**Kick-off: pressure washing quadcopter drone**

Facade and solar-panel cleaning crews want to treat small, hard-to-reach patches without scaffolding or a hose from the ground. We will build them a washing quadcopter that carries its own water tank and sprays through a lance. Expect 120 a year. It is a premium professional tool, so price comes after safety and reliability.

**Washing**
- 2 litres of water on board, sprayed as a flat fan at 1 L/min from a 4 bar pump.
- With the lance level and the jet looking ahead, the nozzle is at least 0.6 m in front of the propeller tips.
- The nozzle rises and falls at least 0.5 m while the aircraft holds its height.
- The jet turns at least 80° up, down and to either side.
- With the lance near level, the washing gear stays upright while the aircraft banks 10°.

**Flight**
- Hover for 0.3 hours at full take-off mass.
- No more than 13 kg at take-off, tank full, so that one person can place it.
- One failed battery must not bring it down.
- Propeller tips inside a 1.6 m circle. Height on its legs under 500 mm.

**Handling**
- The rotor arms fold, and the washing gear comes off and folds to under 0.9 m, all without tools.
- The aircraft must know before take-off that its arms are locked and its washing gear is home.

**Environment**
- Outdoors, 0 to 45 °C, wet from rain and its own spray. Assume hard landings at 3 g.

We are a small builder of industrial drones. Tooling money stretches to a few simple moulds, and every machine is put together by hand.

# The design

**Weight, water and time in the air**

The tank sets everything. I give the dry machine a budget of 8.27 kg, but my estimate of the parts comes to about 9.5 kg, 15% over. Parts must get lighter, or the budget be reset within the 13 kg. With 2 kg of water and the leads and hoses, I size the rotors for 11.8 kg at take-off. That is 29 N a rotor, and I want about twice that available for gusts.

Hover power falls as the propellers grow. A 533 mm disc carrying 29 N needs about 210 W ideally, and about 340 W at the shaft of a real blade. With losses and electronics I reckon on 1,620 W in all. Propellers of 381 mm would make a neater aircraft, but they need 533/381 = 1.4 times the power and would cut the hover to about 0.23 h. The rotors stand 900 mm apart on the diagonal, which leaves about 80 mm between front and rear discs and keeps the tips inside a 1.44 m circle.

One large battery would be simpler than two, but its failure would end the flight. I take two 12-cell packs of 263 Wh. Together they give 526/1,620 = 0.32 h. Either alone must give 1,620/44.8 = 36 A, and each is rated for 40 A.

The motors drive the propellers directly, with no reducer. Hover asks 0.93 N m of a rated 1.3. At 5,200 rpm each rotor lifts about 63 N and takes 2.0 N m of the 2.2 peak, so full thrust is 2.2 times the weight. Two 688 bearings carry that 63 N along the shaft, under half of what either bears endwise.

**Arms that fold but do not rattle**

Each arm is a 25 × 22 carbon tube. In the hover its thrust, less its own weight, bends the hinge with 6.6 N m. A side latch would hold the joint only at mid-height, opposite the pin, and the pin's play would show at the rotor. I choose a union nut round the whole joint: an aluminium sleeve with an M32 × 1.5 thread. A hand's 5 N m gives about 1.4 kN at a friction of about 0.1, which has to be measured on the greased joint. The faces bear on a ring of about 29 over 22 mm, so they stay shut to 1,400 × (14.5² + 11²)/(4 × 14.5) = 8 N m. Full thrust asks 2.2 times the hover's load, about 14 N m. The faces then part on one side, but the joint does not rock until 1,400 × 14.5 = 20 N m. The tube sees 14,400/614 = 23 MPa.

A ball plunger clicks into 36 notches to keep the sleeve from backing off, and a sensor gauges the sleeve's end face. A friction hinge of 1.2 N m is meant to hold an unlocked arm, which asks about 1.1 when the aircraft is tilted 30°. That is too close for an estimate: I need a trial, and a stronger hinge if the arm sinks. The arm's leads cross the hinge in a sliding loom, and a multi-hole seal in each root keeps water out of the fuselage.

**Moving a long lance**

A lance fixed to the fuselage would need the aircraft to climb for every stroke. I hang the whole washing module from a two-axis gimbal, with the tank centred within 2 mm of the pivot fore and aft. A tank 150 mm further forward would change the trim by 2 × 9.81 × 0.15 = 2.9 N m as it emptied.

Geared motors could turn the gimbal, but the nozzle is 1.29 m from the pivot, so a ledge that knocks it upward with 5 N puts 6.4 N m into the teeth. Four air bellows between two plates serve both axes, and they yield. At full pitch the water alone asks 2 × 9.81 × 0.12 × sin 30° = 1.2 N m. With housing, pumps and lance I estimate 3.8, against 6.2 at 3 bar. Both torques need a test. Aramid girdles keep the bellows from swelling, and a thin aluminium tie keeps them from bowing. Their price is an air pump, a receiver and eight valves. The weight hangs on an aluminium cross with 5 mm shoulder screws in acetal bushes, not on the bellows.

Stop posts allow ±30° of pitch or ±13° of roll, and less of one as the other grows, because the housing's tail would otherwise swing toward the rear propellers.

At the lance's tip, two sealed servos turn the nozzle ±90° each way. The jet pushes back with under 0.5 N, on a line through both their axes. That leaves their rated 0.3 N m for the head's weight and the stiffness of the water tube.

The module slides home on a tapered dovetail, held by two sprung pins. Either is meant to be enough, but whether one bears a 3 g jolt along the slide is still to be calculated. A last-mate contact in its plug reports that it is home. The lance folds 174° about a screw beside the tube, after one thumb screw comes out.

**What 120 a year allows**

Most loaded metal parts are milled or turned from 6061 and 7075. Fuselage shells, leg fittings and the head's bracket are PA12, printed from powder, which takes ducts, bosses and sensor seats in one piece without tools. Most gaskets are cut from 1.5 mm foam and squeezed to 1.0. The chassis is 5052 sheet, cut and bent.

The moulds go where they matter. The tank is a closed HDPE body, so it is rotomoulded, with a 2.5 mm wall and 7 mm corners. The bellows, neck boot and skid caps are moulded because they must flex. The housing is moulded in PC-ABS with 1.8 mm walls and 0.6° of draft. At this volume it is the tool that is hardest to justify.

Batteries, pumps, valves, servos, carbon tubes and avionics are bought. So are the motors' stators and magnet rings; their bases, bells and shafts are made here.

**Heat, leads and hoses**

Each motor controller loses about 8 W. Spreader and motor mount lead it into the rotor's wash at about 5.5 K/W, so I expect 89 °C on a 45 °C day. The 20 W computer has a finned sink and fan in a duct sealed from the electronics.

Power runs from both packs to a board under the deck, then through the arms. The module gets fused 24 V through its blind plug. Air runs in 3 mm tube. Water runs in 5 mm tube under the lance, with a free loop at the head for its full range.

**Putting it together**

Avionics go on the open deck first, then shells and sensor tray. The power board goes in from below, and the arms are plugged in while that bay is open. Belly cover, adapter, legs and packs follow. The module is built on its chassis: pumps, inner lance, receiver, lid and gimbal, then housing and tank from below on four screws. The tank plugs into its coupling as it rises. Outer lance and head come next, and propellers last. For service the module slides off, and those four screws release tank and housing.

**Check against the brief**

- Water, 2 L: met as drawn, with almost nothing to spare: about 2.02 L to the brim. A wall 0.3 mm thicker would use that up, and the mould must then grow.
- 1 L/min from a 4 bar pump: met by estimate, and to be tested. Hose and anti-drip valve may take about 1 bar, which would leave a nozzle made for 1 L/min at 4 bar with nearer 0.9. I take one that passes 1 L/min at the 4 − 1 = 3 bar that reach it.
- Hover, 0.3 h: missed by estimate, and to be tested. I estimate 0.32 h, but only by emptying the packs. With 15% kept back it is 0.28 h, which misses. Each pack must grow beyond 1,620 × 0.3/(2 × 0.85) = 286 Wh and 40 A, because it and the parachute add weight, and landing on one pack may take more than the 15%; how far has to be worked out within the 13 kg.
- Take-off mass, 13 kg: to be weighed. I estimate 11.8 kg, which leaves 1.2 kg for the parachute and the packs' growth together.
- One battery failed: to be tested. Hovering home asks 36 A of 40 at 11.8 kg, while the other pack holds 1,620/40 = 40.5 V. At 13 kg it asks 36 × (13/11.8)^1.5 = 42 A, which the larger packs must give. A nearly empty pack, or full thrust, asks more than it can give for long. So I set the flight controller to land the aircraft while either pack alone still could, and to cap the thrust once one fails; the charge to keep for this has to be tested.
- Circle and height: the circle is met, 1.44 m. The height is 437 mm without the parachute; whether that fits into the 63 mm left, clear of the sensors on top, has to be checked.
- Nozzle ahead of the tips: met, 0.70 m level. It falls to about 0.51 m with the lance fully down.
- Nozzle rise and fall: the stops allow about 0.64 m each way; the torque to hold it there with a full tank is to be tested.
- Jet angles: met, 90°.
- Banking 10°: met for travel, 13° when level; how fast the bellows follow is to be tested. Beyond about 8° of pitch the stops allow less than 10°.
- Folded module: met, about 0.79 m.
- Folding without tools, and sensing of arms and module: met, with hand-turned sleeves, two pull pins and a thumb screw, a sensor at each sleeve and the plug's last-mate contact.
- Wet use, 0 to 45 °C: to be tested. Cold stiffens the bellows.
- 3 g landing: met by calculation for the leg fittings in bending. With the load shared by both skids, each takes 3 × 11.8 × 9.81/2 = 174 N, which bends its printed fitting with 174 × 0.134 = 23 N m. The ring round the strut's bore, 32 over 22.3 mm, then sees at most 23,300/2,460 = 9.5 MPa, or 19 in a landing on one skid, against about 45 for PA12; the rest is to be tested.
- Price: not costed.
- A few simple moulds: open. Tank, bellows, boot, skid cap and housing make five. If quotes exceed the tooling money, the housing must be printed.

A quadcopter falls if any motor stops, and that I do not accept. It needs a parachute that fires by itself, and people kept out from under it, since near the ground none opens in time.

Some weak spots remain. The tank empties in two minutes of spraying, far sooner than the packs. At 4 bar it rinses and wets rather than blasts; the crews have yet to be asked whether that is enough. Without air the lance sags 12°, so on the ground its head comes to rest on the floor. In a landing the head would strike first, as it drops 1.29 × sin 12° = 0.27 m and stands only 0.16 m up. The lance needs a support that works without air.

The model that follows still lacks the parachute, the larger packs and the lance's support. All three must be in before it is released.

design.py (build123d, millimetres) builds the pieces and their assembly, and ends with product, the parts list, where each made piece names the folder of its shop programs. Its other words: bodies: what moves as one, the first standing still; joins: how the copies of a body hold; joints: a tree, each at 0 in the pose drawn; stops: copies that meet at the end of a range; followers: pushed along until they touch; cables: drawn only; order: each copy with the way it comes from, and how far; show: about six seconds of the product at work; slings: cloth or cord fast to two bodies; bends: pressed aside as the other moves; yearly: how many are made in a year; spec: the ratings, loads, sizes and flows of such a product; drives: what moves each axis; tools: tool points with their payload; balances: it walks, flies, swims or balances. Part 1 of 5:

FILE: design.py
"""Folding quadcopter with a clip-on washing module. X right, Y forward, Z up; the skids stand on the floor."""

from collections import namedtuple
from functools import cache
from math import asin, atan2, cos, degrees, hypot, radians, sin, tan

from build123d import *


ADD, CUT, KEEP = Mode.ADD, Mode.SUBTRACT, Mode.INTERSECT
UP, DOWN, RIGHT, LEFT, FORE, AFT = (0, 0, 1), (0, 0, -1), (1, 0, 0), (-1, 0, 0), (0, 1, 0), (0, -1, 0)
SIDES = (1, -1)
PITCHES = {2: 0.4, 3: 0.5, 4: 0.7, 5: 0.8, 6: 0.75, 8: 1.0}  # M6 and M8 are fine threads
CLEAR = {2: 2.4, 2.2: 2.6, 2.9: 3.4, 3: 3.4, 4: 4.5, 5: 5.3}
PILOT = {2.2: 1.75, 2.9: 2.3}  # thread-forming screws in PA12
WALL, SHEET, BOARD_T, BOARD_CORNER = 1.6, 1.52, 1.6, 3


def mirrored(*points):
    return [(side * p[0], *p[1:]) for p in points for side in SIDES]


def polar(r, angle, at=(0, 0)):
    return at[0] + r * cos(radians(angle)), at[1] + r * sin(radians(angle))


def level(points, z):
    return [(p[0], p[1], z) for p in points]


# Arms: rotor position, heading, length from the hinge, roll of the hinge pin, lean of the motor, hand (1: anticlockwise from above)
Arm = namedtuple("Arm", "name x y heading length roll lean hand")
ARM_Z, ROTOR_Y, MOTOR_LEAN = 284, 301, 5
FRONT_X, FRONT_SWEEP, FRONT_LENGTH = 358, 33, 282
REAR_X, REAR_SWEEP, REAR_LENGTH = 311, 37, 256
PIN_ROLL = 24  # front arms sink and rear arms rise as they fold, so that they cross
ARMS = [
    Arm("front right", FRONT_X, ROTOR_Y, FRONT_SWEEP, FRONT_LENGTH, 180 + PIN_ROLL, MOTOR_LEAN, 1),
    Arm("front left", -FRONT_X, ROTOR_Y, 180 - FRONT_SWEEP, FRONT_LENGTH, -PIN_ROLL, -MOTOR_LEAN, -1),
    Arm("rear left", -REAR_X, -ROTOR_Y, 180 + REAR_SWEEP, REAR_LENGTH, 180 - PIN_ROLL, MOTOR_LEAN, 1),
    Arm("rear right", REAR_X, -ROTOR_Y, -REAR_SWEEP, REAR_LENGTH, PIN_ROLL, -MOTOR_LEAN, -1),
]
# The rotors hover at 53 to 59 Hz. A front arm alone rings at 84 and 92; on the frame, with its rib, no mode of the arms lies between 43 and 64
ARM_D, ARM_WALL, TUBE_WALL, BOND_GAP = 25, 1.5, 1, 0.1

# Arm hinge, along the arm from its pin; the knuckle lies under the sleeve
FOLD_ANGLE, KNUCKLE_D, PIN_OFFSET, PIN_D, PIN_SPAN = 120, 30, 9.5, 4, (-10, 7.1)
HINGE_FACE, TONGUE_R, TONGUE_T, SLOT_W, SLOT_FLOOR = 5.5, 5.2, 8.9, 9.1, -7.6
PIN_SEAT_D, BRAKE_D, BRAKE_WAY_D = 3.98, 7, 7.2  # the pin is a friction hinge's shaft: its 1.2 N m hold an unlocked arm, which weighs 0.6 N m level and 1.1 tilted 30 degrees
ROOT_END, STUB_FACE, SHANK_D, NECK_D, ROOT_BORE, ROOT_BORE_END, ROOT_COLLAR_W = -62, -38, 22, 28, 15, -27, 3
ROOT_SCREW_X = {1: -46, -1: -53}  # right and left arms use their own cross hole
LEAD_WAY_D, LEAD_WAY_Y, WAY_CHAMFER = 12, -2.5, 1
FACE_RELIEF_D, FACE_RELIEF = 22, 0.3  # the hinge's faces bear at their rim alone: 1.4 kN keep them shut to 8 N m, and a full tank asks 6.6
# The leads cross the hinge in a stiff loom. It is fast in the root, slides 25 through the ferrule's bush as the arm folds, and pushes itself back
LOOM_D, LOOM_BORE, LOOM_X, LOOM_GRIP = 8.5, 7, (-20, 42), 10
ARM_LEADS = {"plus": (3, -0.9, 1.55), "minus": (3, -0.9, -1.55), "bus": (2.2, 1.9, 0.9), "aerial": (1.5, 1.9, -1.1)}  # diameter, and place in the loom
SEAL_D, SEAL_LENGTH, SEAL_SPREAD, LOCK_LEAD_Y = 16.2, 6, 1.9, -5.8  # a seal in each root keeps the arm's water from the power bay, and each lead has its own hole in it
FERRULE_SHOULDER, FERRULE_END, FERRULE_BORE, FERRULE_BORE_END = 18, 48, 18, 12
TUBE_PIN_D, TUBE_PIN_LENGTH, TUBE_PIN_X = 3, 6, {FRONT_LENGTH: 28, REAR_LENGTH: 38}  # under the arm; it clocks the tube while the bond sets, and backs the bond up
SLEEVE_D, SLEEVE_SPAN, SLEEVE_THREAD, SLEEVE_PITCH, ROOT_THREAD, SLEEVE_TRAVEL = 40, (-24, 22), 32, 1.5, (-17.5, -8), 45
SLEEVE_BORE, SLEEVE_FLANGE_D, FLUTES, FLUTE_D, FLUTE_DEEP, FLUTE_END = 30.4, 46, 12, 8, 1.2, -11
SLEEVE_PILOT_D, SLEEVE_PILOT_W, SLEEVE_RELIEF_D = 30.2, 3, 35.6
# A ball plunger in the root clicks into the notches of the sleeve's mouth over its last turn and a half, and holds it with 0.4 N m
RATCHET_D, RATCHET_END, RATCHET_NOTCHES, RATCHET_NOTCH_D, RATCHET_NOTCH_R, LOCK_DETENT_AT = 32.5, -18.5, 36, 2.4, 15.57, (-21.5, 15.9)
LOCK_SENSOR_X, LOCK_SENSOR_D, LOCK_SENSOR_STEM, LOCK_SENSOR_GAP = -30, 4, 3.5, 0.5  # it gauges the sleeve's aluminium end face, and reads open 0.1 from where it was taught as tight

# Motor pod, from the point where the rotor's axis crosses the arm's
POD_IN, POD_OUT, POD_HALF, POD_SPLIT, TUBE_END, POD_FLOOR = -37, 33, 17, 0.2, -2, -23
POD_SCREWS, POD_BOSS_D, POD_BOSS_H, POD_THREAD, POD_R = [(x, side * POD_HALF) for x in (-27, -9) for side in SIDES], 9, 11.5, 7, 3.3
POD_SEAT, LAMP_SIZE, LAMP_LEAD_Z, SEAM_X, SEAM_DROP = 7, (14, 28), 8, 9, 19
POD_PEG_X, POD_PEG_D = -18, 6  # sets the motor's lean on the tube
DOME_X, DOME_FOOT, DOME_TOP, DOME_D, POST_FOOT, POST_TOP, POST_X = 19, 29, 69, 50, 32, 92, 18
# A motor controller loses 8 W in the hover. Spreader and mount lead them into the rotor's wash at about 5.5 K/W: 89 C on a day of 45
SPREADER_T, SPREADER_TOP, SPREADER_X, SPREADER_W, SPREADER_SCREWS, SHELF_X, SHELF_HALF = 4.76, -2, (-64, 7), 16, [(2.5, -3.5), (2.5, 3.5)], (-5, 7.2), 7
SPREADER_Z = SPREADER_TOP - SPREADER_T

# 6012 outrunner on two 688 bearings, sized for a take-off with the tank full
MOTOR_D, MOTOR_FACE, BASE_RIM, BASE_UNDER, MOTOR_SHAFT_D = 66, -27, -29.5, -32, 8
STATOR_D, STATOR_BORE, STATOR_Z, WINDING_OVER = 60, 20, (-46, -34), 2.4
RING_BORE, RING_Z, MAGNET_BORE = 63.6, (-49, -30.2), 60.8
BEARING_D, BEARING_SEAT_D, BEARING_W, BEARING_Z, BEARING_LIP_D = 16, 16.02, 5, (-35, -47), 14
BELL_INSIDE, BELL_FACE, BELL_VENT_D = -49.4, -55, 12
BASE_RECESS_R, BASE_RECESS_Z = (17.5, 30), -29  # the windings reach into the base
BELL_RECESS_R, BELL_RECESS_Z = (11, 29.5), -51  # lightens the bell between hub and rim
PHASE_LEAD_D, PHASE_LEAD_Z, PHASE_LEADS = 3, 2.5, [polar(1.8, a) for a in range(0, 360, 120)]  # the motor's three leads lie in a bundle
LEAD_SLEEVE_LENGTH, PHASE_WAY_D = 7, 10.5  # a sleeve lines their way through the mount's floor and the base
SHAFT_Z, SHAFT_THREAD, SHAFT_HEAD_D, SHAFT_RELIEF = (-58, -30.4), 7, 10, 1.5
MOTOR_SCREWS = [polar(15, a) for a in range(45, 360, 90)]
VENT_R, VENT_D = 23, 10
BASE_VENTS, BELL_VENTS = [polar(VENT_R, a) for a in range(0, 360, 45)], [polar(VENT_R - 1, a) for a in range(30, 390, 60)]

# Folding propeller, 533 x 254
PROP_R, PROP_PITCH, BLADE_PIVOT, BLADE_ROOT_R, BLADE_T = 266.5, 254, 21.5, 8.5, 6.3
HUB_UNDER, HUB_FOOT, HUB_HALF, HUB_BLOCK, HUB_SCREW_X, BLADE_BUSH_D = -60, -67, 9, 12.5, 8, 6
BLADE_SWING = 135 - degrees(asin(BLADE_ROOT_R / hypot(BLADE_PIVOT - HUB_BLOCK, HUB_HALF)))
BLADE_HEADING = (33, 147, 128, -38)  # where each propeller stands, from X
BLADE_ROWS = [(40, 19), (56, 33), (76, 43), (104, 44), (140, 39), (180, 32), (220, 24), (250, 18), (PROP_R, 9)]  # radius, chord

# Centre frame
FRAME_Z, FRAME_HALF, FRAME_NOSE, FRAME_TAIL, FRAME_CHAMFER, STUB_HALF = (269, 299), 56, 135, -122, 2.5, 15
FRAME_THREAD, POST_THREAD, LUG_FACE, STUB_BORE_DEEP, STUB_LEAD_IN, FRAME_EDGE = 8, 5, 44, 24.5, 1, 0.5
STUB_COVER, STUB_COVER_X = (30, 20, 2), -58
FRONT_HOLES, FRONT_THREAD = mirrored((18, FRAME_NOSE, 290)), 4  # for a camera bracket
DECK_Z, FRAME_WALL, POCKET_R, POCKET_END, STUB_WAY_D = 297, 2.2, 4.1, -66, 16
RIB_Y, RIB_Z = 91, 283  # ties the front stubs together
BELLY_Z, BELLY_END, BELLY_SCREWS = 261, -60, mirrored((20, 127.5), (20, -114.5))
BELLY_DRAINS, BELLY_DRAIN_D = [(0, 123.5), (0, -110)], 3  # each under a hood, which stops spray from below
ADAPTER_SCREWS, LEG_SCREWS = mirrored((49, 34), (49, -34)), [(y, z) for y in (-23, 23) for z in (277, 291)]
NOSE_SCREWS, SPINE_SCREWS = mirrored((44.5, 76), (30, 124)), [(0, 32), (0, -104)]
SHELL_SCREWS = NOSE_SCREWS + SPINE_SCREWS
DAMPERS, COMPUTER_POSTS = mirrored((22, 73), (22, 109)), mirrored((35, 66), (35, 110))
DECK_WINDOW, SPINE_WAY, GROMMET_HOLE_D, PLUG_WAY_D = ((-35, 35), (48.5, 61.5)), (0, -88), 9, 14  # a lead's plug passes the larger hole, and a slit grommet then shuts it
COAX_WAYS, COAX_WAY_D, COAX_STANDS = mirrored((41, 55)) + [(0, -92), (0, -85)], 4.5, 5  # each arm's aerial lead plugs into a feed-through in the deck
POWER_BOARD, POWER_BOARD_Y, POWER_BOARD_Z, POWER_HOLES = (80, 108), -28, 289, mirrored((30, 24), (30, -24))
PACK_PLUG_X, MOTOR_PLUG_X, COMPUTER_PLUG, CONTROLLER_PLUG, ACCESSORY_PLUG = 10, 30, (-8, 29), (6.5, 29), (0, -47)
PACK_DATA_PLUGS, BUTTON_PLUG, ARM_BUS_PLUG, ARM_DATA_PLUGS = mirrored((30, 16)), (-30, -16), (-13, -45), [(-23.5, -33), (23.5, -33), (33.5, -33), (-33.5, -33)]
POWER_POSTS = [(x, y + POWER_BOARD_Y) for x, y in POWER_HOLES]

# Fuselage
BROW_Z, BOSS_H, TAB_T = 386, 11, 2
TRAY_Z, TOP_Z, NOSE_BACK, SPINE_HALF, SPINE_END, SENSOR_Z = (399, 421), 430, 44, 8, -124, 411
TRAY_HALF, TRAY_NOSE, TRAY_TAIL, GASKET_T, GASKET_GAP, GASKET_W = 55, 145, -128, 1.5, 1.0, 3.5
COVER_SCREWS = mirrored((28, 135), (46, 36), (19, -116))
CAMERA_D, CAMERA_LENGTH, RANGER_SIZE, EYE_SINK = 12, 8, (22, 10), 1
FRONT_EYE_X, FRONT_EYE_Y, FRONT_EYE_Z, LOW_EYE_Z = 43, 136, 403, 339
BEACON_Y, BEACON_D, BELLY_BEACON_Y, BUTTON_Y, BEZEL_D, BELLY_LOOK = -15, 14, -92, -78, 16, 20
SIDE_PANEL, PORT_COVER, PANEL_DEEP = [(47, 303, 2), (72, 303, 2), (78, 382, 2), (47, 382, 2)], ((90, 106), (402, 418)), 0.4
SEAM_W, NOSE_SEAM_Y, SPINE_MARKS = 1.2, 100, (306, 311, 316, 378, 383, 388)
BATTERY_X, BATTERY_Y, BATTERY_Z, BATTERY_HALF, RAIL_HALF = (8.4, 79), (-123.8, 41), 347, 46, 12
BATTERY_LOUVRES, BATTERY_SEAM_X = range(-33, 34, 6), 52
SOCKET_X, SOCKET_SIZE, SOCKET_SCREW_Z, SOCKET_FLANGE, SOCKET_LEAD_IN, SOCKET_GASKET_T = 28, (10, 30), 21, 5, 1.5, 4
SOCKET_KEY, SOCKET_TAB_X, SOCKET_TAB = 4, 3.6, (5, 1.5, 10)  # a cut corner lets each socket into its window, and its pack, one way only: plus lies outboard on both
RAIL_Y, RAIL_PLAY, RAIL_LEAD_IN = (SPINE_END + 8, NOSE_BACK - 14), 0.3, 10
# Fan and heat sink stand in a duct that is sealed from the electronics. Air comes in on the left, and leaves with any water on the right:
DUCT_X, DUCT_ROOF, DUCT_MOUTH = 36, 384.2, (55, 41)
VENT_Y, VENT_SIZE, VENT_FOOT, VENT_PITCH, VENT_ROWS = 62, (25, 3.4), 346.4, 4.6, 8
LATCH_HALF, LATCH_T, LATCH_HUB_D, PIVOT_SHOULDER = 22, 6, 16.2, 8
LATCH_PIN_R, LATCH_PIN_D, LATCH_PIN_LENGTH, LATCH_PIN_OUT = 6, 3, 10, 2.5
DETENT_R, DETENT_D, DETENT_LENGTH, DETENT_BALL, DETENT_OUT = 6.6, 5, 9, 3, 0.7  # 20 N in a cone of 90 degrees hold the latch with 0.2 N m
DAMPER_H, CARRIER_T, COMPUTER_Z, AVIONICS_Y = 10, SHEET, 334, 90
SINK_SIZE, SINK_X, SINK_BASE, FIN_T, FIN_PITCH, FINS, SINK_SCREWS, SINK_THREAD = (34, 40, 40), 10, 8, 0.6, 2.3, 18, [(0, -10), (0, 10)], 5
FAN_T, FAN_SCREWS, FAN_THREAD = 15, mirrored((16, -16)), 6.5
RECEIVER_SCREWS, RECEIVER_Z = [(-18, -45), (18, -45)], 406
# Three boards gather the leads of cameras, range sensors, beacons and lock sensors, each into one flat cable to the computer
GATHER_BOARD, GATHER_HOLES, GATHER_PORTS, GATHER_TRUNK_Y = (32, 52), [(0, 12.5), (0, -21)], [(x, y) for y in (4, -4, -12) for x in (10, 0, -10)], 21
TRAY_GATHER_AT, BELLY_GATHER_AT, TRUNK_X, TRUNK_Y, TRUNK_SOCKET_H = mirrored((20, 8, RECEIVER_Z)), (0, 93, 268), 20, 64, 4

# Legs, along the strut from the skid's axis
SKID_X, SKID_Z, SKID_HALF, SKID_D, STRUT_D, LEG_SPLAY = 190, 16, 166, 18, 22, 24
STRUT_SPAN, COLLAR_SPAN, SOCKET_TOP, SOCKET_D, SOCKET_PLATE_T, COLLAR_SCREW_Y, CAP_END = (12, 292), (246, 257), 305, 32, 10, 22, 5
TEE_HALF, TEE_TOP = 30, 40

# Slide and gimbal
NECK_Y, PIVOT_Z, PLATE_D, PLATE_T, PLATE_FACE, PLATE_RIM, PAD_H, PAD_SIZE = -10, 212, 119, 2, 34, 24, 5, (36, 76)
PITCH_RANGE, GIVE_RANGE, SLIDE_TRAVEL = 30, 13, 130
STOP_D, STOP_LENGTH, STOP_THREAD, STOP_LUG_D, RIDGE_SIZE = 5, 18, 6, 10, (30, 2.5, 2)
BELLOWS_AT, BELLOWS_D, BELLOWS_WALL, BELLOWS_FOLDS = mirrored((27, 27), (27, -27)), 41, 1.1, 6
# A girdle in every root of the folds keeps a bellows from swelling. The middle ones are eyes of one plate, which ties all four together against bowing
GIRDLE_D, TIE_T, TIE_EYE_D, TIE_BAR_W, TIE_BAR_Y, TIE_R = 0.8, 0.76, 36, 5, 41, 5
SPIGOT_D, SPIGOT_BORE, SPIGOT_FLOOR, BEAD_D, BEAD_W = 26, 22, 4, 26.8, 1.8
BOOT_WALL, BOOT_FOLDS, BOOT_DEEP, BOOT_END, BAND_T, BAND_W, BOOT_BAND_W = 0.8, 7, 4.2, 33, 0.5, 6, 9
PAD_SCREWS, FORK_SCREW, NECK_WAY = mirrored((8, 31), (8, -31)), 6, (0, -45.5)
CROSS_HALF, CROSS_T, FORK_EAR, FORK_HALF, FORK_BASE, GIMBAL_PIN_D, GIMBAL_BUSH_D = 10, 10, (11.1, 15.6), 6.5, 24, 5, 7
DOVETAIL_Z, DOVETAIL_NECK, DOVETAIL_TAPER, DOVETAIL_PLAY, ADAPTER_Z, ADAPTER_Y, ADAPTER_HALF = (251, 257), 14.5, 5, 0.1, (251.3, BELLY_Z), (-76, 61), 36
CATCH_Y, CATCH_Z, CATCH_TRAVEL, CATCH_REACH, CONTACT_Y, CONTACT_SCREW_X = 54, 255.5, 5, 13.8, -63, 10

# Housing and tank
HOUSING_Z, HOUSING_HALF, HOUSING_NOSE, HOUSING_TAIL, BAND_TOP, LID_Z, FOOT_H = (27, 163), 62, 140, -219, 177, 176, 8
HOUSING_WALL, DRAFT, FEET = 1.8, tan(radians(0.6)), [((33, 47), (74, 112)), ((-47, -33), (74, 112)), ((-13, 13), (-142, -116))]
TANK_Y, TANK_TOP, TANK_SHOULDER, TANK_WALL, TANK_R, NOTCH_TOP, ROOF_Z = (-86, 63), 150, 131, 2.5, 7, 138, 151
SPOUT_Y, SPOUT_X, SPOUT_Z, SPOUT_LEAN, SPOUT_D, SPOUT_NECK_D, SPOUT_NECK, SPOUT_LENGTH = -42, -98, 158, 26, 34, 29, 41, 125
CAP_THREAD, CAP_PITCH = 14, 3
TANK_SCREWS, LID_SCREWS = mirrored((30, 52.5), (30, -75.5)), mirrored((30, 116), (30, -174))  # without the tank's screws, tank and housing drop off the chassis
PICKUP_AT, TANK_VENT_AT, DRAIN_D, NECK_SEAL = (0, -10), (0, 48), 2.5, (106, 112)
COUPLING_BORE, COUPLING_Z, COUPLING_PORT_Z, COUPLING_SEAL_Z, COUPLING_SCREW_X, COUPLING_TURN = 7.6, 154, 164.5, 157, 19, 15  # the tank plugs into it as it is lifted in
TAIL_BUTTON_Z, TAIL_SOCKET_Z, PANEL_HOLE_D, POST_D = 110, 87, 12.2, 8.4
LID_RIB_X, LID_RIB_SPAN, LID_RIB_Y = 44, (-150, 100), (-80, 62)
CHASSIS_Z, CHASSIS_Y, CHASSIS_HALF, CHASSIS_DEEP, BEND_R = 173, (-184, 132), 39, 15, 1.6
BRACKET_X, BRACKET_Y, BRACKET_FOOT, BRACKET_SCREWS = -8, (-182, -94), 56, [(3, -104), (3, -172)]
PUMP_Z, AIR_PUMP_Z, VALVE_Z, UNIT_SCREW_Y, AIR_TUBE_D = 68, 102, 136, (-126, -156), 3
AIR_STORE_AT, AIR_STORE_D, AIR_STORE_LENGTH, AIR_STORE_PORT, STRAP_X, STRAP_W = (0, 99.5, 93), 62, 102, (-38, 0, 38), 30, 7
ELBOW_DROP, ELBOW_REACH, ELBOW_TURN = 15, 13, 30
CONTROL_BOARD, CONTROL_AT, CONTROL_HOLES = (84, 76), (-138, 116), mirrored((37, 33), (37, -33))
CONTROL_PLUGS = {"neck": 12, "head": -16, "valves": 12, "air pump": -9, "water pump": -21, "button": 8, "service": 22}  # along their edges

# Lance and head
LANCE_Z, LANCE_D, LANCE_ROOT, LANCE_FOLD_Y, HEAD_Y, CLIP_Y, FEED_DROP, FEED_D, FEED_EXIT_Z = 162, 16, 66, 558, 1200, (390, 672, 1030), 20, 5, 134
CLAMP_Y, CLAMP_T, CLAMP_HALF, CLAMP_SCREW_X, CLAMP_SEAT, LANCE_LEADS_D = (74, 120), 10, 23.5, 19, -7, 6.4
FOLD_HALF, FOLD_LENGTH, FOLD_LUG_X, FOLD_LUG_R, FOLD_LUG_T, FOLD_STOP, LANCE_FOLD = 10, 28, 16.5, 6.3, 7.3, 5, 174
FOLD_SHOULDER = 10  # disc springs under the screw's head brake the fold with 1.2 N m; the outer lance weighs 0.95 on its side
HEAD_SOCKET, HEAD_PITCH_Y, HORN_Z, HORN_X, HORN_SCREW, HEAD_RANGE = (-54, -33), 30, -15, -17, 4.5, 90
SERVO_TABS, SERVO_TAB_Z, SERVO_BODY = (-20, 8.6), -12, ((-6, 6), (-17.5, 5.5), (-30, -6))  # sub-micro servo, from the face of its horn
NOZZLE_BLOCK, NOZZLE_LENGTH, ORIFICE_D, DRIP_VALVE_LENGTH = (16, 30), 13, 0.8, 18


# Features

def outline(points, plane=Plane.XY):
    """A face through corners (u, v) or (u, v, radius)."""
    corners, runs = [Vector(*p[:2]) for p in points], []
    for k, corner in enumerate(corners):
        r = points[k][2] if len(points[k]) > 2 else 0
        a, b = (corners[k - 1] - corner).normalized(), (corners[(k + 1) % len(corners)] - corner).normalized()
        half = radians(a.get_angle(b)) / 2
        runs.append([corner + a * (r / tan(half)), corner + (a + b).normalized() * (r / sin(half) - r), corner + b * (r / tan(half))] if r else [corner])
    edges = []
    for run, following in zip(runs, runs[1:] + runs[:1]):
        if len(run) == 3:
            edges.append(Edge.make_three_point_arc(*run))
        if (following[0] - run[-1]).length > 1e-5:
            edges.append(Edge.make_line(run[-1], following[0]))
    return plane * Face(Wire(edges))


def inset(points, by):
    """The corners of an outline that lies `by` inside this one."""
    corners, moved = [Vector(*p[:2]) for p in points], []
    turn = 1 if sum(a.cross(b).Z for a, b in zip(corners, corners[1:] + corners[:1])) > 0 else -1
    for k, corner in enumerate(corners):
        a, b = (corner - corners[k - 1]).normalized(), (corners[(k + 1) % len(corners)] - corner).normalized()
        n, m = Vector(-a.Y, a.X) * turn, Vector(-b.Y, b.X) * turn
        p, r = corner + (n + m) * (by / (1 + n.dot(m))), points[k][2] if len(points[k]) > 2 else 0
        moved.append((p.X, p.Y, max(r - by * (1 if a.cross(b).Z * turn > 0 else -1), 0.4) if r else 0))
    return moved


def both_sides(half):
    return half + [(-p[0], *p[1:]) for p in reversed(half)]


def both_flanks(half):
    return half + [(p[0], -p[1], *p[2:]) for p in reversed(half)]


def rectangle(us, vs, r=0):
    return [(us[0], vs[0], r), (us[1], vs[0], r), (us[1], vs[1], r), (us[0], vs[1], r)]


def span(half, middle=0):
    return middle - half, middle + half


def slab(points, between, along="z", mode=ADD):
    """Extrudes an outline: (x, y) along z, (y, z) along x, or (x, z) along y."""
    low, high = sorted(between)
    plane = {"z": Plane.XY.offset(low), "x": Plane.YZ.offset(low), "y": Plane.XZ.offset(-high)}[along]
    return extrude(outline(points, plane), high - low, dir=plane.z_dir, mode=mode)


def block(xs, ys, zs, r=0, mode=ADD):
    return slab(rectangle(xs, ys, r), zs, mode=mode)


def stack(*rows, mode=ADD):
    """Lofts through outlines, each (z, corners)."""
    return loft([outline(points, Plane.XY.offset(z)) for z, points in rows], ruled=True, mode=mode)


def turned(profile, along="z", mode=ADD):
    """Revolves corners (radius, place on the axis)."""
    plane, axis = {"z": (Plane.XZ, Axis.Z), "x": (Plane.YX, Axis.X), "y": (Plane.XY, Axis.Y)}[along]
    return revolve(outline(profile, plane), axis, mode=mode)


def posts(points, way, d, length, mode=ADD):
    add([Solid.make_cylinder(d / 2, length, Plane(p, z_dir=way)) for p in points], mode=mode)


def holes(points, way, d, depth):
    posts(points, way, d, depth, CUT)


def tapped(points, way, d, depth):
    """Blind threads, drilled three pitches deeper."""
    holes(points, way, d, depth)
    holes(points, way, round(d - PITCHES[d], 1), depth + 3 * PITCHES[d])


def drilled(place, d, depth, lead_in=0):
    """A hole down the z of a place that ends in the drill's point."""
    mouth = [(d / 2 + lead_in, 0), (d / 2, -lead_in)] if lead_in else [(d / 2, 0)]
    add(place * Solid.revolve(outline([(0, 0), *mouth, (d / 2, -depth), (0, -depth - 0.3 * d)], Plane.XZ), 360, Axis.Z), mode=CUT)


def oval_prism(place, size, depths):
    """A slot-shaped or round prism along the z of a place."""
    plane = Plane.XY.offset(depths[0])
    face = Face(Wire.make_circle(size[0] / 2, plane)) if size[0] == size[1] else outline(rectangle(span(size[0] / 2), span(size[1] / 2), size[1] / 2), plane)
    return place * Solid.extrude(face, (0, 0, depths[1] - depths[0]))


def oval(place, size, depths, mode=ADD):
    add(oval_prism(place, size, depths), mode=mode)


def facing(at, way, across=None):
    return Plane(at, x_dir=across, z_dir=way).location


def point_of(place, *local):
    return tuple((place * Pos(*local)).position)


def way_of(place, local=UP):
    return tuple(Vector(point_of(place, *local)) - place.position)


# Frames that pieces share

def arm_frame(arm):
    return Pos(arm.x, arm.y, ARM_Z) * Rot(0, 0, arm.heading) * Pos(-arm.length, 0, 0)


def hinge_frame(arm):
    return arm_frame(arm) * Rot(arm.roll, 0, 0)


def pod_frame(arm):
    return arm_frame(arm) * Pos(arm.length, 0, 0) * Rot(arm.lean, 0, 0)


def root_screw(arm):
    return point_of(arm_frame(arm), ROOT_SCREW_X[1 if arm.x > 0 else -1], 0, FRAME_Z[0] - ARM_Z)


LEG = Pos(SKID_X, 0, SKID_Z) * Rot(0, -LEG_SPLAY, 0)
NECK = Pos(0, NECK_Y, PIVOT_Z)
SPOUT = Pos(SPOUT_X, SPOUT_Y, SPOUT_Z) * Rot(0, -SPOUT_LEAN, 0)
TAIL_PANELS = [facing((0, HOUSING_TAIL + DRAFT * (HOUSING_Z[1] - z), z), (0, -1, -DRAFT)) for z in (TAIL_BUTTON_Z, TAIL_SOCKET_Z)]
GATHERS = [Pos(p) for p in TRAY_GATHER_AT] + [Pos(BELLY_GATHER_AT) * Rot(0, 0, 180)]
FOLD, HEAD = Pos(0, LANCE_FOLD_Y, LANCE_Z), Pos(0, HEAD_Y, LANCE_Z)
YAW_SERVO, PITCH_SERVO = Pos(0, 0, HORN_Z), Pos(HORN_X, HEAD_PITCH_Y, 0) * Rot(0, -90, 0)

# Windows of the obstacle sensors: each looks along its z, from the outer face
BODY_EYES = [facing((side * TRAY_HALF, y, SENSOR_Z), (side, 0, 0)) for side in SIDES for y in (65, -58)]
BODY_EYES += [facing((side * 34, TRAY_TAIL, SENSOR_Z), AFT) for side in SIDES]
BODY_EYES += [facing((side * FRONT_EYE_X, FRONT_EYE_Y, FRONT_EYE_Z), FORE) for side in SIDES] + [facing((-15, TRAY_NOSE, FRONT_EYE_Z + 4), FORE)]
BODY_RANGERS = [facing((side * TRAY_HALF, 4, SENSOR_Z), (side, 0, 0), FORE) for side in SIDES]
BODY_RANGERS += [facing((0, TRAY_TAIL, SENSOR_Z), AFT, RIGHT), facing((12, TRAY_NOSE, FRONT_EYE_Z + 4), FORE, RIGHT)]
TOP_EYES, TOP_RANGER = [facing((side * 30, 14, TOP_Z), UP) for side in SIDES], facing((0, 14, TOP_Z), UP, RIGHT)
BELLY_EYES = [facing((-44, y, BELLY_Z), DOWN, FORE) * Rot(BELLY_LOOK, 0, 0) for y in (108, 74)]  # they look down past the module
BELLY_RANGER = facing((44, 96, BELLY_Z), DOWN, FORE) * Rot(-BELLY_LOOK, 0, 0)
BEACONS = [facing((0, BEACON_Y, TOP_Z), UP), facing((0, BELLY_BEACON_Y, BELLY_Z), DOWN)]


def seats(eyes=(), rangers=(), beacons=()):
    """Blind seats for cameras, range sensors and beacons, each with a way for its lead."""
    deep = EYE_SINK + CAMERA_LENGTH
    units = [(p, CAMERA_D, CAMERA_D) for p in eyes] + [(p, *RANGER_SIZE) for p in rangers] + [(p, BEACON_D, BEACON_D) for p in beacons]
    add([oval_prism(place, (w + 3, h + 3), (-deep - 1.2, -0.5)) for place, w, h in units])
    add([oval_prism(place, (w + 0.2, h + 0.2), (-deep, 3)) for place, w, h in units], mode=CUT)
    add([oval_prism(place, (6, 6), (-deep - 4, -1)) for place, w, h in units], mode=CUT)


# Fuselage

def stub(arm, along, across):
    return point_of(arm_frame(arm), along, across, 0)[:2]


def stub_meets(arm, across, x=None, y=None):
    """Where a flank of an arm's stub meets the frame's side or tail."""
    (u, v), (du, dv) = stub(arm, 0, across), polar(1, arm.heading)
    run = (x - u) / du if y is None else (y - v) / dv
    return u + run * du, v + run * dv


def frame_plan(end):
    front, rear = ARMS[0], ARMS[3]
    return both_sides([
        (40, FRAME_NOSE, 10), (*stub(front, -64, STUB_HALF), 6), (*stub(front, end, STUB_HALF), 3), (*stub(front, end, -STUB_HALF), 3),
        (*stub_meets(front, -STUB_HALF, x=FRAME_HALF), 12), (*stub_meets(rear, STUB_HALF, x=FRAME_HALF), 12),
        (*stub(rear, end, STUB_HALF), 3), (*stub(rear, end, -STUB_HALF), 3), (*stub_meets(rear, -STUB_HALF, y=FRAME_TAIL), 12)])


def frame_pockets():
    """The pocket down to the rib, and its two parts ahead of and behind the rib."""
    front, rear, r = ARMS[0], ARMS[3], POCKET_R
    side, nose, tail, flank = FRAME_HALF - FRAME_WALL, FRAME_NOSE - FRAME_WALL, FRAME_TAIL + FRAME_WALL, STUB_HALF - FRAME_WALL
    lugs = [(x, y, r) for low, high in ((18, 39), (-39, -18)) for x, y in ((side, high), (LUG_FACE, high), (LUG_FACE, low), (side, low))]
    ahead = [(15.5, nose, r), (15.5, 123.5, r), (24.5, 123.5, r), (24.5, nose, r), (39, nose, 8), (*stub(front, POCKET_END, flank), 7), (*stub(front, POCKET_END, -flank), 7)]
    behind = [*lugs, (*stub_meets(rear, flank, x=side), 8), (*stub(rear, POCKET_END, flank), r), (44.5, tail, 7), (24.5, tail, r), (24.5, -110.5, r), (15.5, -110.5, r), (15.5, tail, r)]
    rib_back, rib_front = span(FRAME_WALL / 2, RIB_Y)
    return map(both_sides, ([*ahead, (*stub_meets(front, -flank, x=side), 14), *behind], [*ahead, (*stub_meets(front, -flank, y=rib_front), r)], [(side, rib_back, r), *behind]))


@cache
def make_centre_frame():
    bottom, top = FRAME_Z
    with BuildPart() as frame:
        slab(frame_plan(STUB_FACE), FRAME_Z)
        chamfer(frame.edges().group_by(Axis.Z)[-1], FRAME_CHAMFER)
        chamfer(frame.edges().group_by(Axis.Z)[0], FRAME_EDGE)
        for pocket, floor in zip(frame_pockets(), (RIB_Z, DECK_Z, DECK_Z)):
            slab(pocket, (bottom, floor), mode=CUT)
        posts(level(POWER_POSTS, POWER_BOARD_Z), UP, 7, DECK_Z - POWER_BOARD_Z)
        block(*DECK_WINDOW, (DECK_Z, top), 5, CUT)
        holes(level(COAX_WAYS, DECK_Z), UP, COAX_WAY_D, 2)
        holes(level(SHELL_SCREWS + DAMPERS + COMPUTER_POSTS, DECK_Z), UP, CLEAR[3], 2)
        tapped(level(POWER_POSTS, POWER_BOARD_Z), UP, 3, POST_THREAD)
        tapped(level(ADAPTER_SCREWS + BELLY_SCREWS, bottom), UP, 3, FRAME_THREAD)
        tapped(FRONT_HOLES, AFT, 3, FRONT_THREAD)
        for side in SIDES:
            holes([(side * FRAME_HALF, y, z) for y, z in LEG_SCREWS], (-side, 0, 0), 4, FRAME_HALF - LUG_FACE)
        for arm in ARMS:
            mouth, inward = point_of(arm_frame(arm), STUB_FACE, 0, 0), way_of(arm_frame(arm), LEFT)
            drilled(facing(mouth, -Vector(inward)), SHANK_D, STUB_BORE_DEEP, STUB_LEAD_IN)
            holes([mouth], inward, STUB_WAY_D, STUB_FACE - POCKET_END + 1)
            holes([root_screw(arm)], UP, CLEAR[4], 6)
    return frame.part


@cache
def make_stub_cover():  # on the rear flank of each front stub
    length, width, high = STUB_COVER
    plan = rectangle(span(length / 2), span(width / 2), 3)
    with BuildPart() as cover:
        stack((0, plan), (high - 0.8, plan), (high, inset(plan, 0.8)))
    return cover.part


def belly_plan():
    """Over the frame's pocket, and short of the screws that hold the arms."""
    front, rear = ARMS[0], ARMS[3]
    return both_sides([
        (40, FRAME_NOSE, 10), (*stub(front, BELLY_END, 12), 5), (*stub(front, BELLY_END, -STUB_HALF), 5), (*stub_meets(front, -STUB_HALF, x=FRAME_HALF), 12),
        (*stub_meets(rear, STUB_HALF, x=FRAME_HALF), 8), (*stub(rear, BELLY_END, STUB_HALF), 5), (stub(rear, BELLY_END, 1 - STUB_HALF)[0], FRAME_TAIL, 6)])


FOOT_TUBE_D, SCREW_FOOT_D = 11, 6  # the feet of the bosses stop the screws when a gasket is squeezed by a third


def gather_posts(boards, floor):
    tops = [point_of(board, *hole, 0) for board in boards for hole in GATHER_HOLES]
    posts(tops, DOWN, 7, tops[0][2] - floor)
    holes(tops, DOWN, PILOT[2.9], 5.6)


@cache
def make_belly_cover():
    rim, high = inset(belly_plan(), FRAME_EDGE), FRAME_Z[0] - GASKET_GAP
    floor = both_sides([(35, 128, 6), (57, 120, 3), (68, 101, 3), (50, 88, 12), (50, -88, 6), (59, -98, 3), (46, -116, 6)])
    with BuildPart() as cover:
        stack((BELLY_Z, floor), (high, rim))
        stack((BELLY_Z + WALL, inset(floor, 0.5)), (high, inset(rim, GASKET_W)), mode=CUT)
        for side in SIDES:
            block(span(WALL / 2, side * 20), (BELLY_SCREWS[2][1] + 10, BELLY_SCREWS[0][1] - 10), (BELLY_Z + 1, BELLY_Z + 4.5))
        for x, y in BELLY_DRAINS:
            block(span(4, x), span(3.2, y), (BELLY_Z + 1, BELLY_Z + 4.6), 1)
            block(span(4, x), span(2, y), (BELLY_Z + WALL, BELLY_Z + 3.4), mode=CUT)
        holes(level(BELLY_DRAINS, BELLY_Z), UP, BELLY_DRAIN_D, WALL)
        gather_posts(GATHERS[2:], BELLY_Z + 1)
        posts(level(BELLY_SCREWS, BELLY_Z + 1.5), UP, 8.5, high - BELLY_Z - 1.5)
        posts(level(BELLY_SCREWS, high), UP, SCREW_FOOT_D, GASKET_GAP)
        posts(level(ADAPTER_SCREWS, BELLY_Z), UP, FOOT_TUBE_D, high - BELLY_Z)
        holes(level(BELLY_SCREWS, BELLY_Z), UP, 6.2, 4)
        holes(level(BELLY_SCREWS, BELLY_Z), UP, CLEAR[3], 8)
        holes(level(ADAPTER_SCREWS, BELLY_Z), UP, ADAPTER_FOOT_D + 0.6, 8)
        holes(level([ADAPTER_WAY], BELLY_Z), UP, PLUG_WAY_D, 3)
        for place, (w, h) in zip((*BELLY_EYES, BELLY_RANGER), [(CAMERA_D, CAMERA_D)] * 2 + [RANGER_SIZE]):  # each slanted seat's wall runs down into the floor
            add(oval_prism(place, (w + 2.8, h + 2.8), (-1, 3)).split(Plane.XY.offset(BELLY_Z + WALL / 2)))
        seats(BELLY_EYES, [BELLY_RANGER], BEACONS[1:])
    return cover.part


@cache
def make_belly_gasket():
    with BuildPart() as gasket:
        add(flat_gasket(belly_plan()))
        posts(level(ADAPTER_SCREWS, 0), UP, FOOT_TUBE_D, GASKET_T)
        holes(level(ADAPTER_SCREWS, 0), UP, ADAPTER_FOOT_D + 0.2, GASKET_T)
    return gasket.part


LOW_EYES = mirrored((FRONT_EYE_X, FRONT_EYE_Y - 4, LOW_EYE_Z))
TRAY_PLAN = both_sides([(31, TRAY_NOSE, 6), (TRAY_HALF, 114, 8), (TRAY_HALF, -108, 10), (46, TRAY_TAIL, 8)])


def nose_plan(z, wall=0):
    front = FRAME_NOSE - FRAME_CHAMFER + 0.085 * (z - FRAME_Z[1])
    return z, inset(both_sides([(33, front, 5), (53, 112, 6), (53, 80, 8), (46, NOSE_BACK, 3)]), wall)


def nose_tabs(zs):
    """Bosses for the nose's screws, each tied to the wall."""
    posts(level(NOSE_SCREWS, zs[0]), UP, 8, zs[1] - zs[0])
    for x, y in NOSE_SCREWS:
        if y < 100:
            block(sorted((x, x + 7 * x / abs(x))), span(2, y), zs)
        else:
            block(span(2, x), (y, nose_plan(zs[0], 0.3)[1][0][1]), zs)


NOSE_Z, LEDGE_W, DUCT_FLOOR = (FRAME_Z[1] + GASKET_GAP, BROW_Z - GASKET_GAP), GASKET_W + 0.5, COMPUTER_Z + 8 + GASKET_GAP


def nose_duct():
    (length, width), (low, high) = DUCT_MOUTH, NOSE_Z
    rear, front = span(width / 2 + WALL, AVIONICS_Y)
    plan = both_sides([(60, front), (60, NOSE_BACK), (DUCT_X, NOSE_BACK), (DUCT_X, rear)])
    with BuildPart() as duct:
        slab(plan, (DUCT_FLOOR, DUCT_ROOF))
        block(span(length / 2 + GASKET_W), span(width / 2 + GASKET_W, AVIONICS_Y), (DUCT_FLOOR, DUCT_FLOOR + WALL), 2)
        slab(inset(plan, WALL), (DUCT_FLOOR + WALL, DUCT_ROOF - WALL), mode=CUT)
        block(span(length / 2), span(width / 2, AVIONICS_Y), (DUCT_FLOOR, DUCT_FLOOR + WALL), mode=CUT)
        stack(nose_plan(low, WALL / 2), nose_plan(high, WALL / 2), mode=KEEP)
    return duct.part


def socket_plan(play=0, x=0):
    w, h = SOCKET_SIZE[0] / 2, SOCKET_SIZE[1] / 2
    return inset([(x - w, -h), (x + w, -h), (x + w, h - SOCKET_KEY), (x + w - SOCKET_KEY, h), (x - w, h)], -play)


def side_panels():
    with BuildPart() as panels:
        slab(SIDE_PANEL, span(60), "x")
        block(span(60), span(SEAM_W / 2, NOSE_SEAM_Y), (SIDE_PANEL[0][1], SIDE_PANEL[2][1]))
        stack(*[nose_plan(z, PANEL_DEEP) for z in NOSE_Z], mode=CUT)
    return panels.part


@cache
def make_nose_shell():
    (low, high), duct, panels = NOSE_Z, nose_duct(), side_panels()
    with BuildPart() as shell:
        stack(nose_plan(low), nose_plan(high))
        posts(LOW_EYES, AFT, 13, 14)
        stack(nose_plan(low + WALL, WALL), nose_plan(high - WALL, WALL), mode=CUT)
        stack(nose_plan(low, LEDGE_W), nose_plan(high, LEDGE_W), mode=CUT)
        add(duct)
        add(panels, mode=CUT)
        for side in SIDES:
            slab([(side * x, BATTERY_Z + side * z) for x, z, _ in socket_plan(0.3, SOCKET_X)], span(3, NOSE_BACK), "y", CUT)
            holes([(side * SOCKET_X, NOSE_BACK, z) for z in span(SOCKET_SCREW_Z, BATTERY_Z)], FORE, CLEAR[3], 3)
            add([oval_prism(facing((side * 48, VENT_Y, VENT_FOOT + k * VENT_PITCH), (side, 0, 0), FORE), VENT_SIZE, span(5)) for k in range(VENT_ROWS)], mode=CUT)
        holes(LOW_EYES, AFT, 7, 1.5)
        for z, way in ((low, 1), (high, -1)):
            nose_tabs(sorted((z, z + way * (BOSS_H - GASKET_GAP))))
            posts(level(NOSE_SCREWS, z), (0, 0, -way), SCREW_FOOT_D, GASKET_GAP)
            holes(level(NOSE_SCREWS, z - way * GASKET_GAP), (0, 0, way), PILOT[2.9], BOSS_H - 1.5)
    return shell.part


@cache
def make_deck_gasket():
    return flat_gasket(nose_plan(NOSE_Z[0])[1])


@cache
def make_brow_gasket():
    return flat_gasket(nose_plan(NOSE_Z[1])[1])


def window_gasket(size, rims, thickness):
    with BuildPart() as gasket:
        block(span(size[0] / 2 + rims[0]), span(size[1] / 2 + rims[1]), (0, thickness), 2)
        block(span(size[0] / 2), span(size[1] / 2), (0, thickness), mode=CUT)
    return gasket.part


@cache
def make_duct_gasket():
    return window_gasket(DUCT_MOUTH, (GASKET_W, GASKET_W), GASKET_T)


@cache
def make_socket_gasket():  # it seals a pack's contacts, and presses the pack against the latch
    return window_gasket(SOCKET_SIZE, (5, 3), SOCKET_GASKET_T)


def battery_rail(play):
    foot, head = SPINE_HALF, SPINE_HALF + 4 + play
    return [(foot - 1, -RAIL_HALF + 4 - play), (head, -RAIL_HALF - 1 - 2 * play), (head, RAIL_HALF + 1 + 2 * play), (foot - 1, RAIL_HALF - 4 + play)]


def run_along(*rows, mode=ADD):
    """Lofts along y through outlines, each (y, corners (x, z))."""
    return loft([outline(points, Plane.XZ.offset(-y)) for y, points in rows], ruled=True, mode=mode)

@cache
def make_battery_spine():
    deck, under = FRAME_Z[1], TRAY_Z[0]
    with BuildPart() as spine:
        block(span(SPINE_HALF), (SPINE_END, NOSE_BACK - 0.3), (deck, under))
        block(span(SPINE_HALF - WALL), (SPINE_END + WALL, NOSE_BACK - 0.3 - WALL), (deck, under), mode=CUT)
        for side in SIDES:
            run_along(*[(y, [(side * x, z + BATTERY_Z) for x, z in battery_rail(play)]) for y, play in ((RAIL_Y[0], -1.5), (RAIL_Y[0] + RAIL_LEAD_IN, 0), (RAIL_Y[1], 0))])
        block(span(SPINE_HALF + 2.4), (RAIL_Y[0] + RAIL_LEAD_IN, RAIL_Y[1] - WALL), span(RAIL_HALF - 5, BATTERY_Z), mode=CUT)
        for z, way in ((deck, 1), (under, -1)):
            posts(level(SPINE_SCREWS, z), (0, 0, way), 14, BOSS_H)
            holes(level(SPINE_SCREWS, z), (0, 0, way), PILOT[2.9], BOSS_H - 1.5)
        block(span(SPINE_HALF - 1), (SPINE_END + 1, SPINE_END + 12), span(12, BATTERY_Z))
        holes([(0, SPINE_END, BATTERY_Z)], FORE, 5, 8)
        holes([(0, SPINE_END, BATTERY_Z + LATCH_PIN_R)], FORE, LATCH_PIN_D + BOND_GAP, LATCH_PIN_LENGTH - LATCH_PIN_OUT)
        holes([(0, SPINE_END, BATTERY_Z - DETENT_R)], FORE, DETENT_D + BOND_GAP, DETENT_LENGTH)
        add([oval_prism(facing((0, SPINE_END, z), AFT, RIGHT), (9, 2), (-PANEL_DEEP, 1)) for z in SPINE_MARKS], mode=CUT)
    return spine.part


@cache
def make_sensor_tray():
    under, rim = TRAY_Z
    with BuildPart() as tray:
        stack(nose_plan(BROW_Z), nose_plan(under))
        slab(TRAY_PLAN, TRAY_Z)
        slab(rectangle(span(28), (BROW_Z, under), 3), (TRAY_NOSE - 8, TRAY_NOSE - 0.5), "y")
        posts(mirrored((FRONT_EYE_X, FRONT_EYE_Y, FRONT_EYE_Z)), AFT, 21, 22)
        stack(nose_plan(BROW_Z + TAB_T, WALL), nose_plan(under + TAB_T, WALL), mode=CUT)
        stack(nose_plan(BROW_Z, LEDGE_W), nose_plan(BROW_Z + TAB_T, LEDGE_W), mode=CUT)
        slab(inset(TRAY_PLAN, WALL), (under + TAB_T, rim - 2), mode=CUT)
        slab(inset(TRAY_PLAN, GASKET_W + 1), (rim - 2, rim), mode=CUT)
        nose_tabs((BROW_Z, BROW_Z + TAB_T))
        holes(level(NOSE_SCREWS, BROW_Z) + level(SPINE_SCREWS, under), UP, CLEAR[3], TAB_T)
        holes(level([SPINE_WAY], under), UP, GROMMET_HOLE_D, TAB_T)
        for x, y in COVER_SCREWS:
            foot = under + 1 if y < 100 else rim - 12
            posts([(x, y, foot)], UP, 8, rim + GASKET_GAP - foot)
            if y > 100:
                block(span(1.5, x - 2 * x / abs(x)), (y, TRAY_NOSE - 1), (foot, rim))
        holes(level(COVER_SCREWS, rim + GASKET_GAP), DOWN, PILOT[2.9], 9)
        posts(level(RECEIVER_SCREWS, under + 1), UP, 6, RECEIVER_Z - under - 1)
        holes(level(RECEIVER_SCREWS, RECEIVER_Z), DOWN, PILOT[2.2], 5.6)
        gather_posts(GATHERS[:2], under + 1)
        add([oval_prism(eye, (BEZEL_D, BEZEL_D), (-1, 0.6)) for eye in BODY_EYES[:6]])
        for side in SIDES:
            slab(rectangle(*PORT_COVER, 2), span(PANEL_DEEP, side * TRAY_HALF), "x", CUT)
        seats(BODY_EYES, BODY_RANGERS)
    return tray.part


def gasket_plan(plan):
    return inset(plan, 0.5), inset(plan, 0.5 + GASKET_W)


def flat_gasket(plan):
    outer, inner = gasket_plan(plan)
    with BuildPart() as gasket:
        slab(outer, (0, GASKET_T))
        slab(inner, (0, GASKET_T), mode=CUT)
    return gasket.part


@cache
def make_cover_gasket():
    return flat_gasket(TRAY_PLAN)


@cache
def make_top_cover():
    rim = TRAY_Z[1] + GASKET_GAP
    crown = both_sides([(24, 92, 6), (46, 66, 8), (46, -84, 10), (38, -100, 8)])
    with BuildPart() as cover:
        outside = stack((rim, TRAY_PLAN), (rim + 2, inset(TRAY_PLAN, 0.6)), (TOP_Z, crown))
        stack((rim, inset(TRAY_PLAN, GASKET_W + 1.5)), (rim + 0.6, inset(TRAY_PLAN, GASKET_W + 1.6)), (TOP_Z - WALL - 0.2, inset(crown, 0.5)), mode=CUT)
        posts(level(COVER_SCREWS, rim), UP, 8.5, TOP_Z - rim)
        add(outside, mode=KEEP)
        holes(level(COVER_SCREWS, rim + 1.8), UP, 6.2, 9)
        holes(level(COVER_SCREWS, rim), UP, CLEAR[3], 3)
        seats(TOP_EYES, [TOP_RANGER], BEACONS[:1])
        holes([(0, BUTTON_Y, TOP_Z)], DOWN, PANEL_HOLE_D, 3)
    return cover.part


@cache
def make_battery_latch():
    """Lies across both packs, and its ramps press them home; a quarter turn frees them. Z is its axis."""
    dimple = DETENT_OUT + DETENT_BALL * (cos(radians(45)) - 0.5)
    lag = degrees(asin(0.15 / LATCH_PIN_R))
    with BuildPart() as latch:
        slab(both_sides([(6, 6, 4), (LATCH_HALF, 4, 2), (LATCH_HALF, -4, 2), (6, -6, 4)]), (0, LATCH_T))
        slab(both_sides([(2, 0), (7, 2.5), (7, LATCH_T)]), span(LATCH_HALF), "x", KEEP)
        posts([(0, 0, 0)], UP, LATCH_HUB_D, LATCH_T)
        slab(both_sides([(9, 13, 2), (LATCH_HALF - 2, LATCH_T - 1)]), span(3), "y")
        posts([(0, 0, 0)], UP, 13, 13)
        holes([(0, 0, 0)], UP, CLEAR[5], 13)
        holes([(0, 0, PIVOT_SHOULDER - 0.2)], UP, 9.6, 7)
        add([Solid.make_cone(dimple, 0, dimple, Plane((*polar(DETENT_R, angle), 0))) for angle in (270, 360)], mode=CUT)
        for r in (LATCH_PIN_R, LATCH_PIN_R + 1.5):
            with BuildSketch():
                with BuildLine() as track:
                    CenterArc((0, 0), r, 90 + lag, 90 - 2 * lag)
                SlotArc(track.line.edge(), LATCH_PIN_D + 0.3)
            extrude(amount=LATCH_PIN_OUT + 0.3, mode=CUT)
    return latch.part


@cache
def make_inertial_carrier():
    with BuildPart() as carrier:
        block(span(27), (67, 115), (0, CARRIER_T), 5)
        holes(level(DAMPERS, 0), UP, CLEAR[3], CARRIER_T)
    return carrier.part


FIRST_FIN = (FIN_T - SINK_SIZE[1]) / 2
FAN = facing((-SINK_SIZE[0] / 2, 0, SINK_SIZE[2] / 2), LEFT, AFT)


@cache
def make_heat_sink():  # screwed on the computer's lid with heat paste
    length, width, height = SINK_SIZE
    with BuildPart() as sink:
        block(span(length / 2), span(width / 2), (0, SINK_BASE))
        for k in range(FINS):
            block(span(length / 2), span(FIN_T / 2, FIRST_FIN + k * FIN_PITCH), (SINK_BASE, height))
        tapped(level(SINK_SCREWS, 0), UP, 3, SINK_THREAD)
        tapped([point_of(FAN, *p, 0) for p in FAN_SCREWS], RIGHT, 3, FAN_THREAD)
    return sink.part


def bare_board(size, fixing):
    with BuildPart() as board:
        block(span(size[0] / 2), span(size[1] / 2), (0, BOARD_T), BOARD_CORNER)
        holes(level(fixing, 0), UP, 3.2, BOARD_T)
    return board.part


@cache
def make_power_board():
    return bare_board(POWER_BOARD, POWER_HOLES)


@cache
def make_sensor_board():
    return bare_board(GATHER_BOARD, GATHER_HOLES)


# Arms

def root_profile():
    shank, neck, thread, knuckle, (start, end) = (SHANK_D - BOND_GAP) / 2, NECK_D / 2, SLEEVE_THREAD / 2, KNUCKLE_D / 2, ROOT_THREAD
    collar = [(thread, STUB_FACE), (thread, STUB_FACE + ROOT_COLLAR_W), (neck, STUB_FACE + ROOT_COLLAR_W), (neck, start), (thread, start)]
    return [(shank - 0.6, ROOT_END), (shank, ROOT_END + 0.6), (shank, STUB_FACE), *collar, (thread, end - 1), (knuckle, end), (knuckle, HINGE_FACE - 0.5), (knuckle - 0.5, HINGE_FACE)]


def root_cross_holes():
    """Mouth and direction of the two tapped holes that clock a root in the frame."""
    return [((ROOT_SCREW_X[side], *polar(SHANK_D / 2, 90 - side * PIN_ROLL)), (0, *polar(-1, 90 - side * PIN_ROLL))) for side in SIDES]


@cache
def make_arm_root():
    pin = (0, PIN_OFFSET)
    notch = polar(9.8, FOLD_ANGLE + 90, polar(HINGE_FACE, FOLD_ANGLE, pin))
    with BuildPart() as root:
        turned([(0, ROOT_END), *root_profile(), (0, HINGE_FACE)], "x")
        slab([(HINGE_FACE, -30), (HINGE_FACE, PIN_OFFSET + HINGE_FACE * tan(radians(FOLD_ANGLE / 2)), HINGE_FACE), (*notch, 4.1), polar(20, FOLD_ANGLE, notch), (-70, 30), (-70, -30)], span(20), mode=KEEP)
        holes([(ROOT_END, 0, 0)], RIGHT, ROOT_BORE, ROOT_BORE_END - ROOT_END)
        holes([(HINGE_FACE, LEAD_WAY_Y, 0)], LEFT, LEAD_WAY_D, HINGE_FACE - ROOT_BORE_END + 1)
        holes([(HINGE_FACE, LEAD_WAY_Y, 0)], LEFT, FACE_RELIEF_D, FACE_RELIEF)
        add(Solid.make_cone(LEAD_WAY_D / 2 + WAY_CHAMFER, LEAD_WAY_D / 2, WAY_CHAMFER, Plane((HINGE_FACE - FACE_RELIEF, LEAD_WAY_Y, 0), z_dir=LEFT)), mode=CUT)
        block((SLOT_FLOOR, HINGE_FACE), (LEAD_WAY_Y, 20), span(SLOT_W / 2), mode=CUT)
        holes([(*pin, -20)], UP, PIN_SEAT_D, 40)
        holes([(*pin, 0)], UP, BRAKE_WAY_D, 20)
        holes([(LOCK_SENSOR_X, -NECK_D / 2, 0)], FORE, LOCK_SENSOR_D + BOND_GAP, 9)
        holes([(*LOCK_DETENT_AT, 0)], AFT, DETENT_D + BOND_GAP, DETENT_LENGTH)
        for mouth, way in root_cross_holes():
            holes([mouth], way, 4, SHANK_D)
    return root.part


HINGE_COLLAR_SIZE = BRAKE_WAY_D - 0.05, PIN_D + 0.1, 2.5


@cache
def make_hinge_collar():  # it carries the pin in the ear through which the friction hinge goes in
    return ring(*HINGE_COLLAR_SIZE)


def ferrule_profile():
    r, spigot = KNUCKLE_D / 2, ARM_D / 2 - ARM_WALL - BOND_GAP
    return [(r, -TONGUE_R), (r, FERRULE_SHOULDER - 0.4), (r - 0.4, FERRULE_SHOULDER), (spigot, FERRULE_SHOULDER), (spigot, FERRULE_END - 0.5), (spigot - 0.5, FERRULE_END)]


def tube_pin(arm):
    """In the hinge's frame, at the tube's surface and looking out. Each arm has its own hole in the ferrule."""
    return Pos(TUBE_PIN_X[arm.length], 0, 0) * Rot(arm.lean - arm.roll + 180, 0, 0) * Pos(0, 0, ARM_D / 2)


@cache
def make_arm_ferrule():
    with BuildPart() as ferrule:
        block((HINGE_FACE, FERRULE_END), span(20), span(20))
        slab([(-TONGUE_R, PIN_OFFSET - TONGUE_R, TONGUE_R), (10, PIN_OFFSET - TONGUE_R), (10, PIN_OFFSET + TONGUE_R), (-TONGUE_R, PIN_OFFSET + TONGUE_R, TONGUE_R)], span(TONGUE_T / 2))
        turned([(0, -TONGUE_R), *ferrule_profile(), (0, FERRULE_END)], "x", KEEP)
        holes([(FERRULE_END, 0, 0)], LEFT, FERRULE_BORE, FERRULE_END - FERRULE_BORE_END)
        holes([(HINGE_FACE, LEAD_WAY_Y, 0)], RIGHT, LEAD_WAY_D, 10)
        holes([(0, PIN_OFFSET, -5)], UP, BRAKE_D - 0.02, 10)
        for pin in map(tube_pin, ARMS):
            holes([pin.position], way_of(pin, DOWN), TUBE_PIN_D - 0.02, TUBE_PIN_LENGTH)
    return ferrule.part


def sleeve_profile(flanged):
    r, flange, (start, end) = SLEEVE_D / 2, SLEEVE_FLANGE_D / 2, SLEEVE_SPAN
    mouth = [(flange - 0.5, start), (flange, start + 0.5), (flange, start + 3), (r, start + 3)] if flanged else [(r - 0.5, start), (r, start + 0.5)]
    return [*mouth, (r, end - 6), (r - 4, end)]


SLEEVE_NUT_SPAN = RATCHET_END, ROOT_THREAD[1] + SLEEVE_PITCH
SLEEVE_RELIEF_SPAN = SLEEVE_NUT_SPAN[1], FERRULE_SHOULDER - SLEEVE_PILOT_W


def sleeve_bore():
    """A union nut: its greased thread runs on the root and its lip on the ferrule's shoulder, so a hand's 5 N m press the hinge's faces together with 1.4 kN.
    All three are aluminium, and neither wet nor warmth slackens them."""
    mouth, end = SLEEVE_SPAN
    steps = [(ARM_D + 0.4, end, FERRULE_SHOULDER), (SLEEVE_PILOT_D, FERRULE_SHOULDER, SLEEVE_RELIEF_SPAN[1]), (SLEEVE_RELIEF_D, *SLEEVE_RELIEF_SPAN[::-1]),
             (SLEEVE_THREAD, *SLEEVE_NUT_SPAN[::-1]), (RATCHET_D, RATCHET_END, mouth + 0.5)]
    return [(d / 2, place) for d, *places in steps for place in places] + [(RATCHET_D / 2 + 0.5, mouth)]
